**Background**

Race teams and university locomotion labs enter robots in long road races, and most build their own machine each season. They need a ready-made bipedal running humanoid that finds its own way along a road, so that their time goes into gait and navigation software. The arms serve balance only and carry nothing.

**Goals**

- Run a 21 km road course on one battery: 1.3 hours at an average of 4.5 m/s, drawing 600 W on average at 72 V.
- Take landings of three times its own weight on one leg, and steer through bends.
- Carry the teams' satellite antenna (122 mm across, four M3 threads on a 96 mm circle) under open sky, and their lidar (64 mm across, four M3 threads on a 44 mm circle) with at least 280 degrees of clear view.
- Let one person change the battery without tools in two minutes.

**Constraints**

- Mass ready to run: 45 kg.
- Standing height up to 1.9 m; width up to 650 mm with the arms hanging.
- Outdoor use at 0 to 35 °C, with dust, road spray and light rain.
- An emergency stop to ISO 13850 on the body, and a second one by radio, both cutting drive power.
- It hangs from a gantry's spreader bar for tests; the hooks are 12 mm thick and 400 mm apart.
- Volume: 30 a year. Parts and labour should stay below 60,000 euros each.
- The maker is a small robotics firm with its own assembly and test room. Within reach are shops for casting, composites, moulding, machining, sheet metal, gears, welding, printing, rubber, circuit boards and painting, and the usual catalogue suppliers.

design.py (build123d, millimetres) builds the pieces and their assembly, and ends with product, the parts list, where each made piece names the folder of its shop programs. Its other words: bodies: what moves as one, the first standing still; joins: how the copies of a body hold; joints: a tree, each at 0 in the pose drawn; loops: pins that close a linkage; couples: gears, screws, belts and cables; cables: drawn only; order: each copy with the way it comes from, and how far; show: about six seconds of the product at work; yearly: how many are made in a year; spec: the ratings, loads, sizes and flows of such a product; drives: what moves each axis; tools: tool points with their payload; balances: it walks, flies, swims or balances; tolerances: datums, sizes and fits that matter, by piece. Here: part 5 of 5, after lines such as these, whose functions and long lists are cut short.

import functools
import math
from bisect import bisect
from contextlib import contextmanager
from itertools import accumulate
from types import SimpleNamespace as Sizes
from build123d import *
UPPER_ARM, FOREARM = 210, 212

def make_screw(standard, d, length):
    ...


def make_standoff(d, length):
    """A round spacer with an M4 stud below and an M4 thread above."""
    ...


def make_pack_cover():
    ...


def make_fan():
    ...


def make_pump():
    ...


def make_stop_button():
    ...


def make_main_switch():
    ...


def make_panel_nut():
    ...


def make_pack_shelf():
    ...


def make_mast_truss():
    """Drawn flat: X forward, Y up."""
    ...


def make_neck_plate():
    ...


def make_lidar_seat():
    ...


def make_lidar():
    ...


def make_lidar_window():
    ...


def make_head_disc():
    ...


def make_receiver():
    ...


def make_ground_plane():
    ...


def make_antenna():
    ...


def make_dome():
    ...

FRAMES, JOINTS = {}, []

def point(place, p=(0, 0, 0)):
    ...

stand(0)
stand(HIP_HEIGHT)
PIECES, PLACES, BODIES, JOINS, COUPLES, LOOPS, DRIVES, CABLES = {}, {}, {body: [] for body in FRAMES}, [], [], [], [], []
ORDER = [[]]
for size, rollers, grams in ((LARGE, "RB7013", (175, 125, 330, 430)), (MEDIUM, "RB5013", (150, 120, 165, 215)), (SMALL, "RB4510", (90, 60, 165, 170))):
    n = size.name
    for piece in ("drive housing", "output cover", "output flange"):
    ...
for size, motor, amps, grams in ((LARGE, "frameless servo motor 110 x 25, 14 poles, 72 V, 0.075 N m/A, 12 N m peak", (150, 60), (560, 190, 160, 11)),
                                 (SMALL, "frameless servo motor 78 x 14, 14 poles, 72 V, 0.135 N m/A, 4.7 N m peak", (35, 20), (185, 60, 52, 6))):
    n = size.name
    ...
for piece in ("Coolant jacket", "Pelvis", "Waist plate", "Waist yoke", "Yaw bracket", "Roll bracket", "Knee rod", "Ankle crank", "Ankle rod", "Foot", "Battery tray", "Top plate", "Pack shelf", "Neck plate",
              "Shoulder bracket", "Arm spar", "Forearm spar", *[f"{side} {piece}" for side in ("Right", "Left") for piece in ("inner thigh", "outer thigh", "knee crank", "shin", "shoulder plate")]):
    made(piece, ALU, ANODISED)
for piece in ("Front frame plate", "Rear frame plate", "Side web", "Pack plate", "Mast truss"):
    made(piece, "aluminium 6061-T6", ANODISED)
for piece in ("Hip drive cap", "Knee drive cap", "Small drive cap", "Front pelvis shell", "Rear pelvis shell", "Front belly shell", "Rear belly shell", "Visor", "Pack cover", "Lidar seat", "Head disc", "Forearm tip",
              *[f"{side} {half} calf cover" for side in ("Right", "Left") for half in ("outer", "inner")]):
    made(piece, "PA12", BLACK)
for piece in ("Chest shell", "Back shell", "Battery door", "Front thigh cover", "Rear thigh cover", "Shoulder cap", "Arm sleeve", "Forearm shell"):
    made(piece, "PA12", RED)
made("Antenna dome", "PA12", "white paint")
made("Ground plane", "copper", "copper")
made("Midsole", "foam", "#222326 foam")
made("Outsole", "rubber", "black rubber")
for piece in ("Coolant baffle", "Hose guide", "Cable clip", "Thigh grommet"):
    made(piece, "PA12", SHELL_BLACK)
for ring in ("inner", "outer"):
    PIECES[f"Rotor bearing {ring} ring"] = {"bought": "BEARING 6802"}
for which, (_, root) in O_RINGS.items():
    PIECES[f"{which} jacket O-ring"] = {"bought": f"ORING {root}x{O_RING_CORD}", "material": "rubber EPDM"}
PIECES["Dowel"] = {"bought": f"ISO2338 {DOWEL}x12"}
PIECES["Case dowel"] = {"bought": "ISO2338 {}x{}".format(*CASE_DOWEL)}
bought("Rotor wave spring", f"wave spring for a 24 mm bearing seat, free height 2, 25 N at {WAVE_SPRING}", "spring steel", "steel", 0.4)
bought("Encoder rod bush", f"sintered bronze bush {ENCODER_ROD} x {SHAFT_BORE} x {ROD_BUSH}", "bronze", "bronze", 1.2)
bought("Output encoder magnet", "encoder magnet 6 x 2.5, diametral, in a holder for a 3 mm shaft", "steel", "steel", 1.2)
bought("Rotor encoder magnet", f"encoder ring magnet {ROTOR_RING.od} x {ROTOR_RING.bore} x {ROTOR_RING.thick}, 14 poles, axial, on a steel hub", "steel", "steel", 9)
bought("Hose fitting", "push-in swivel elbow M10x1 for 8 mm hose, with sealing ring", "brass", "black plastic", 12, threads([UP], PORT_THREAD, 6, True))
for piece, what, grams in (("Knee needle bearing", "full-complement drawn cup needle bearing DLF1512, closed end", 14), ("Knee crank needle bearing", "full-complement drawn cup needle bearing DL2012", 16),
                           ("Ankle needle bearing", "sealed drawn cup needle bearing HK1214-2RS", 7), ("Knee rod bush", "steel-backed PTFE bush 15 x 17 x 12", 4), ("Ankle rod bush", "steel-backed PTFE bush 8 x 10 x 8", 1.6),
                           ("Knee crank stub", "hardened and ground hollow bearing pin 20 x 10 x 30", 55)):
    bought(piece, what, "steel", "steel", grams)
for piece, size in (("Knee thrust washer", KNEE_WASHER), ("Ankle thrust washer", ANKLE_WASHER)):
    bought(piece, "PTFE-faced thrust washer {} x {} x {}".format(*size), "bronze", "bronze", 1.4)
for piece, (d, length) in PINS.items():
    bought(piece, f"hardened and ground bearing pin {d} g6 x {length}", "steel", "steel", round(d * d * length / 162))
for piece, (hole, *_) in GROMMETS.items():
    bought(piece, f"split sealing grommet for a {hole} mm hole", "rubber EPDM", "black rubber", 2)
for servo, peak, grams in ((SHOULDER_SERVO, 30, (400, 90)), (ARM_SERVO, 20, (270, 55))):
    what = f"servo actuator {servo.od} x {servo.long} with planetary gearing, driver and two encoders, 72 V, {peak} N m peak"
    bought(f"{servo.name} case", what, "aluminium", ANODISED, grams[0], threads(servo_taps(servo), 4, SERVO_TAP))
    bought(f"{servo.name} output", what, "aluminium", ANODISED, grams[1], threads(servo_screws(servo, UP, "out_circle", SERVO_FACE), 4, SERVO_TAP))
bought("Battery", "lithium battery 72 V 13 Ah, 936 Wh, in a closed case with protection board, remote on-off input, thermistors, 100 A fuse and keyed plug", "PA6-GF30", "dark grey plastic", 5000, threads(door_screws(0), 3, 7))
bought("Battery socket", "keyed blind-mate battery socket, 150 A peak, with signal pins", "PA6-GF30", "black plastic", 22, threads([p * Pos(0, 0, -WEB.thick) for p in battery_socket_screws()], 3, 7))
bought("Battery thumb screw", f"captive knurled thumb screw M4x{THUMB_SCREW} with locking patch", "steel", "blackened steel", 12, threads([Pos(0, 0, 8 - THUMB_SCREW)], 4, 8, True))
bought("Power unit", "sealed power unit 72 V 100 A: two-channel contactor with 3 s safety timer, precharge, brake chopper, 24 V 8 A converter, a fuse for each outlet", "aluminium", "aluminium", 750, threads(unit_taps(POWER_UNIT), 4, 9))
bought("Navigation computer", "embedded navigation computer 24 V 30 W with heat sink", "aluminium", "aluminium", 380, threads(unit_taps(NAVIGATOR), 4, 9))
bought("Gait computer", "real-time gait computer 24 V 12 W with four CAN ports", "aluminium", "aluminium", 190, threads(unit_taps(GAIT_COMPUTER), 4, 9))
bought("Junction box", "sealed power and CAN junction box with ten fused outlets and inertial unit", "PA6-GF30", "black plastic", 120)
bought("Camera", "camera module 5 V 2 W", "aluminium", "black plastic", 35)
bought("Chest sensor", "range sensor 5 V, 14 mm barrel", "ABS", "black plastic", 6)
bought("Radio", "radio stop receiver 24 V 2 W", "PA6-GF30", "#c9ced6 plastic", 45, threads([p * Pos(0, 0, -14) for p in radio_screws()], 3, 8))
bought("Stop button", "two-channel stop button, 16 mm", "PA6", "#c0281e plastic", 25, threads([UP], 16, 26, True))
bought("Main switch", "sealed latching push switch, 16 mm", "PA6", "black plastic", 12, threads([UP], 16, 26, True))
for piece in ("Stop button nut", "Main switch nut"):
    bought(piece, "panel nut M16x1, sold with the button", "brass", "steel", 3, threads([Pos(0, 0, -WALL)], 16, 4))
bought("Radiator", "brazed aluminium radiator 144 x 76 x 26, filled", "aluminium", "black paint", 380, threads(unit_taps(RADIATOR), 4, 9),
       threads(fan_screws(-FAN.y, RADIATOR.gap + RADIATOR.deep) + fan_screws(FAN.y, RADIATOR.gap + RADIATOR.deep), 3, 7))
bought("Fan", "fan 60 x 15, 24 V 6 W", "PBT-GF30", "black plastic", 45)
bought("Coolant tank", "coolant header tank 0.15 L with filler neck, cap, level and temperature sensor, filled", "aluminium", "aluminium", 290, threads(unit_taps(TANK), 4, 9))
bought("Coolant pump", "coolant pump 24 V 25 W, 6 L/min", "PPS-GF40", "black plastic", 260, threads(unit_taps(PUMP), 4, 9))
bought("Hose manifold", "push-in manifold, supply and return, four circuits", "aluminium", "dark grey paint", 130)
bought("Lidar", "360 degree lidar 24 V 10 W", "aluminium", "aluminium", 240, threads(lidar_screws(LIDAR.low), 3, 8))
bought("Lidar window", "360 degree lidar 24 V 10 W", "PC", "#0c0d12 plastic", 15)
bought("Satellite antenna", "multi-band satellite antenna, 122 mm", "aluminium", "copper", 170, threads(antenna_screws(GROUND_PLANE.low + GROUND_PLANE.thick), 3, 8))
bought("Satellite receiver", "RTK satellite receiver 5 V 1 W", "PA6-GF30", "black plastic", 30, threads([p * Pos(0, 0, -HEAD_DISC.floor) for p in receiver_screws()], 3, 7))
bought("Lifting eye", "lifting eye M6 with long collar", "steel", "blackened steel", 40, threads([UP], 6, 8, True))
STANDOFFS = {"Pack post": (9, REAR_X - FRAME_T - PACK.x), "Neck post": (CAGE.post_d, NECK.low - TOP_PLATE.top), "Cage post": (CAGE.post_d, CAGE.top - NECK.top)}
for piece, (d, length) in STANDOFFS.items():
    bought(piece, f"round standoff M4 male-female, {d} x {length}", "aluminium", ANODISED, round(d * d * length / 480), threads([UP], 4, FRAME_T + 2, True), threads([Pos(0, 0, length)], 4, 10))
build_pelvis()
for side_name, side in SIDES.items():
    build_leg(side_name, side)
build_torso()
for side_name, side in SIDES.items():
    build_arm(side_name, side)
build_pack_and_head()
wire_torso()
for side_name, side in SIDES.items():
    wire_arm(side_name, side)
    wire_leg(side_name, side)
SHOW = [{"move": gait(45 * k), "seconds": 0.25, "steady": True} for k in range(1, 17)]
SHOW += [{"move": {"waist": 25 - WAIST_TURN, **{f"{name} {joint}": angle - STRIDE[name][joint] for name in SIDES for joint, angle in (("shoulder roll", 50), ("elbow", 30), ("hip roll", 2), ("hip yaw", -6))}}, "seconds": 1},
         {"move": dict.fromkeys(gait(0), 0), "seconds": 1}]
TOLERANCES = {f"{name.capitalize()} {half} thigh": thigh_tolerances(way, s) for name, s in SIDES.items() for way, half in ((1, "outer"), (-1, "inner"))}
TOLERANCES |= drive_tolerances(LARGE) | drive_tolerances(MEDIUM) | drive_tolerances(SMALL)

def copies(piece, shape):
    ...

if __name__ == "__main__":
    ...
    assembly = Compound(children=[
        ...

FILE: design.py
        *copies("Coolant pump", make_pump()),  # Coolant pump
        *copies("Fan", make_fan()),  # Fan
        *copies("Pack shelf", make_pack_shelf()),  # Pack shelf
        *copies("Pack cover", make_pack_cover()),  # Pack cover
        *copies("Stop button", make_stop_button()),  # Stop button
        *copies("Stop button nut", make_panel_nut()),  # Stop button nut
        *copies("Main switch", make_main_switch()),  # Main switch
        *copies("Main switch nut", make_panel_nut()),  # Main switch nut
        *copies("Neck post", make_standoff(*STANDOFFS["Neck post"])),  # Neck post
        *copies("Neck plate", make_neck_plate()),  # Neck plate
        *copies("Lidar seat", make_lidar_seat()),  # Lidar seat
        *copies("Lidar", make_lidar()),  # Lidar
        *copies("Lidar window", make_lidar_window()),  # Lidar window
        *copies("Mast truss", make_mast_truss()),  # Mast truss
        *copies("Cage post", make_standoff(*STANDOFFS["Cage post"])),  # Cage post
        *copies("Head disc", make_head_disc()),  # Head disc
        *copies("Satellite receiver", make_receiver()),  # Satellite receiver
        *copies("Ground plane", make_ground_plane()),  # Ground plane
        *copies("Satellite antenna", make_antenna()),  # Satellite antenna
        *copies("Antenna dome", make_dome()),  # Antenna dome
        *copies("Button screw M3x10, thread lock", make_screw("ISO7380", 3, 10)),  # Button screw M3x10, thread lock
        *copies("Button screw M3x20, thread lock", make_screw("ISO7380", 3, 20)),  # Button screw M3x20, thread lock
        *copies("Button screw M3x8, thread lock", make_screw("ISO7380", 3, 8)),  # Button screw M3x8, thread lock
        *copies("Button screw M4x10, thread lock", make_screw("ISO7380", 4, 10)),  # Button screw M4x10, thread lock
        *copies("Button screw M4x8, thread lock", make_screw("ISO7380", 4, 8)),  # Button screw M4x8, thread lock
        *copies("Cap screw M2.5x5, thread lock", make_screw("ISO4762", 2.5, 5)),  # Cap screw M2.5x5, thread lock
        *copies("Cap screw M3x12, thread lock", make_screw("ISO4762", 3, 12)),  # Cap screw M3x12, thread lock
        *copies("Cap screw M3x20, thread lock", make_screw("ISO4762", 3, 20)),  # Cap screw M3x20, thread lock
        *copies("Cap screw M3x40, thread lock", make_screw("ISO4762", 3, 40)),  # Cap screw M3x40, thread lock
        *copies("Cap screw M3x8, thread lock", make_screw("ISO4762", 3, 8)),  # Cap screw M3x8, thread lock
        *copies("Cap screw M4x12, thread lock", make_screw("ISO4762", 4, 12)),  # Cap screw M4x12, thread lock
        *copies("Cap screw M4x20, thread lock", make_screw("ISO4762", 4, 20)),  # Cap screw M4x20, thread lock
        *copies("Cap screw M5x25, thread lock", make_screw("ISO4762", 5, 25)),  # Cap screw M5x25, thread lock
        *copies("Cap screw M5x40, thread lock", make_screw("ISO4762", 5, 40)),  # Cap screw M5x40, thread lock
        *copies("Cap screw M6x30, thread lock", make_screw("ISO4762", 6, 30)),  # Cap screw M6x30, thread lock
        *copies("Countersunk screw M3x10, thread lock", make_screw("ISO10642", 3, 10)),  # Countersunk screw M3x10, thread lock
        *copies("Countersunk screw M3x20, thread lock", make_screw("ISO10642", 3, 20)),  # Countersunk screw M3x20, thread lock
        *copies("Countersunk screw M3x25, thread lock", make_screw("ISO10642", 3, 25)),  # Countersunk screw M3x25, thread lock
        *copies("Countersunk screw M4x12, thread lock", make_screw("ISO10642", 4, 12)),  # Countersunk screw M4x12, thread lock
        *copies("Countersunk screw M4x16, thread lock", make_screw("ISO10642", 4, 16)),  # Countersunk screw M4x16, thread lock
        *copies("Countersunk screw M4x20, thread lock", make_screw("ISO10642", 4, 20)),  # Countersunk screw M4x20, thread lock
        *copies("Countersunk screw M4x25, thread lock", make_screw("ISO10642", 4, 25)),  # Countersunk screw M4x25, thread lock
        *copies("Countersunk screw M5x20, thread lock", make_screw("ISO10642", 5, 20)),  # Countersunk screw M5x20, thread lock
        *copies("Set screw M3x5, thread lock", make_screw("ISO4026", 3, 5)),  # Set screw M3x5, thread lock
        *copies("Set screw M3x6, thread lock", make_screw("ISO4026", 3, 6)),  # Set screw M3x6, thread lock
        *copies("Tapping screw 2.9x13", make_screw("TAPPING", 2.9, 13)),  # Tapping screw 2.9x13
        *copies("Tapping screw 2.9x9.5", make_screw("TAPPING", 2.9, 9.5)),  # Tapping screw 2.9x9.5
    ])

product = {
    "name": "Bipedal running humanoid robot",
    "yearly": 30,
    "pieces": PIECES,
    "bodies": BODIES,
    "joins": JOINS,
    "joints": JOINTS,
    "loops": LOOPS,
    "couples": COUPLES,
    "drives": DRIVES,
    "tools": [{"on": f"Forearm tip-{k + 1}", "at": point(where, (0, 15, -FOREARM)), "payload_kg": 0} for k, where in enumerate(PLACES["Forearm tip"])],
    "balances": True,
    "cables": CABLES,
    "order": ORDER[0],
    "show": SHOW,
    "tolerances": TOLERANCES,
    "spec": {"grams": 45000, "volts": 72, "watts": 600, "run_hours": 1.3, "use": "outdoor"},
}
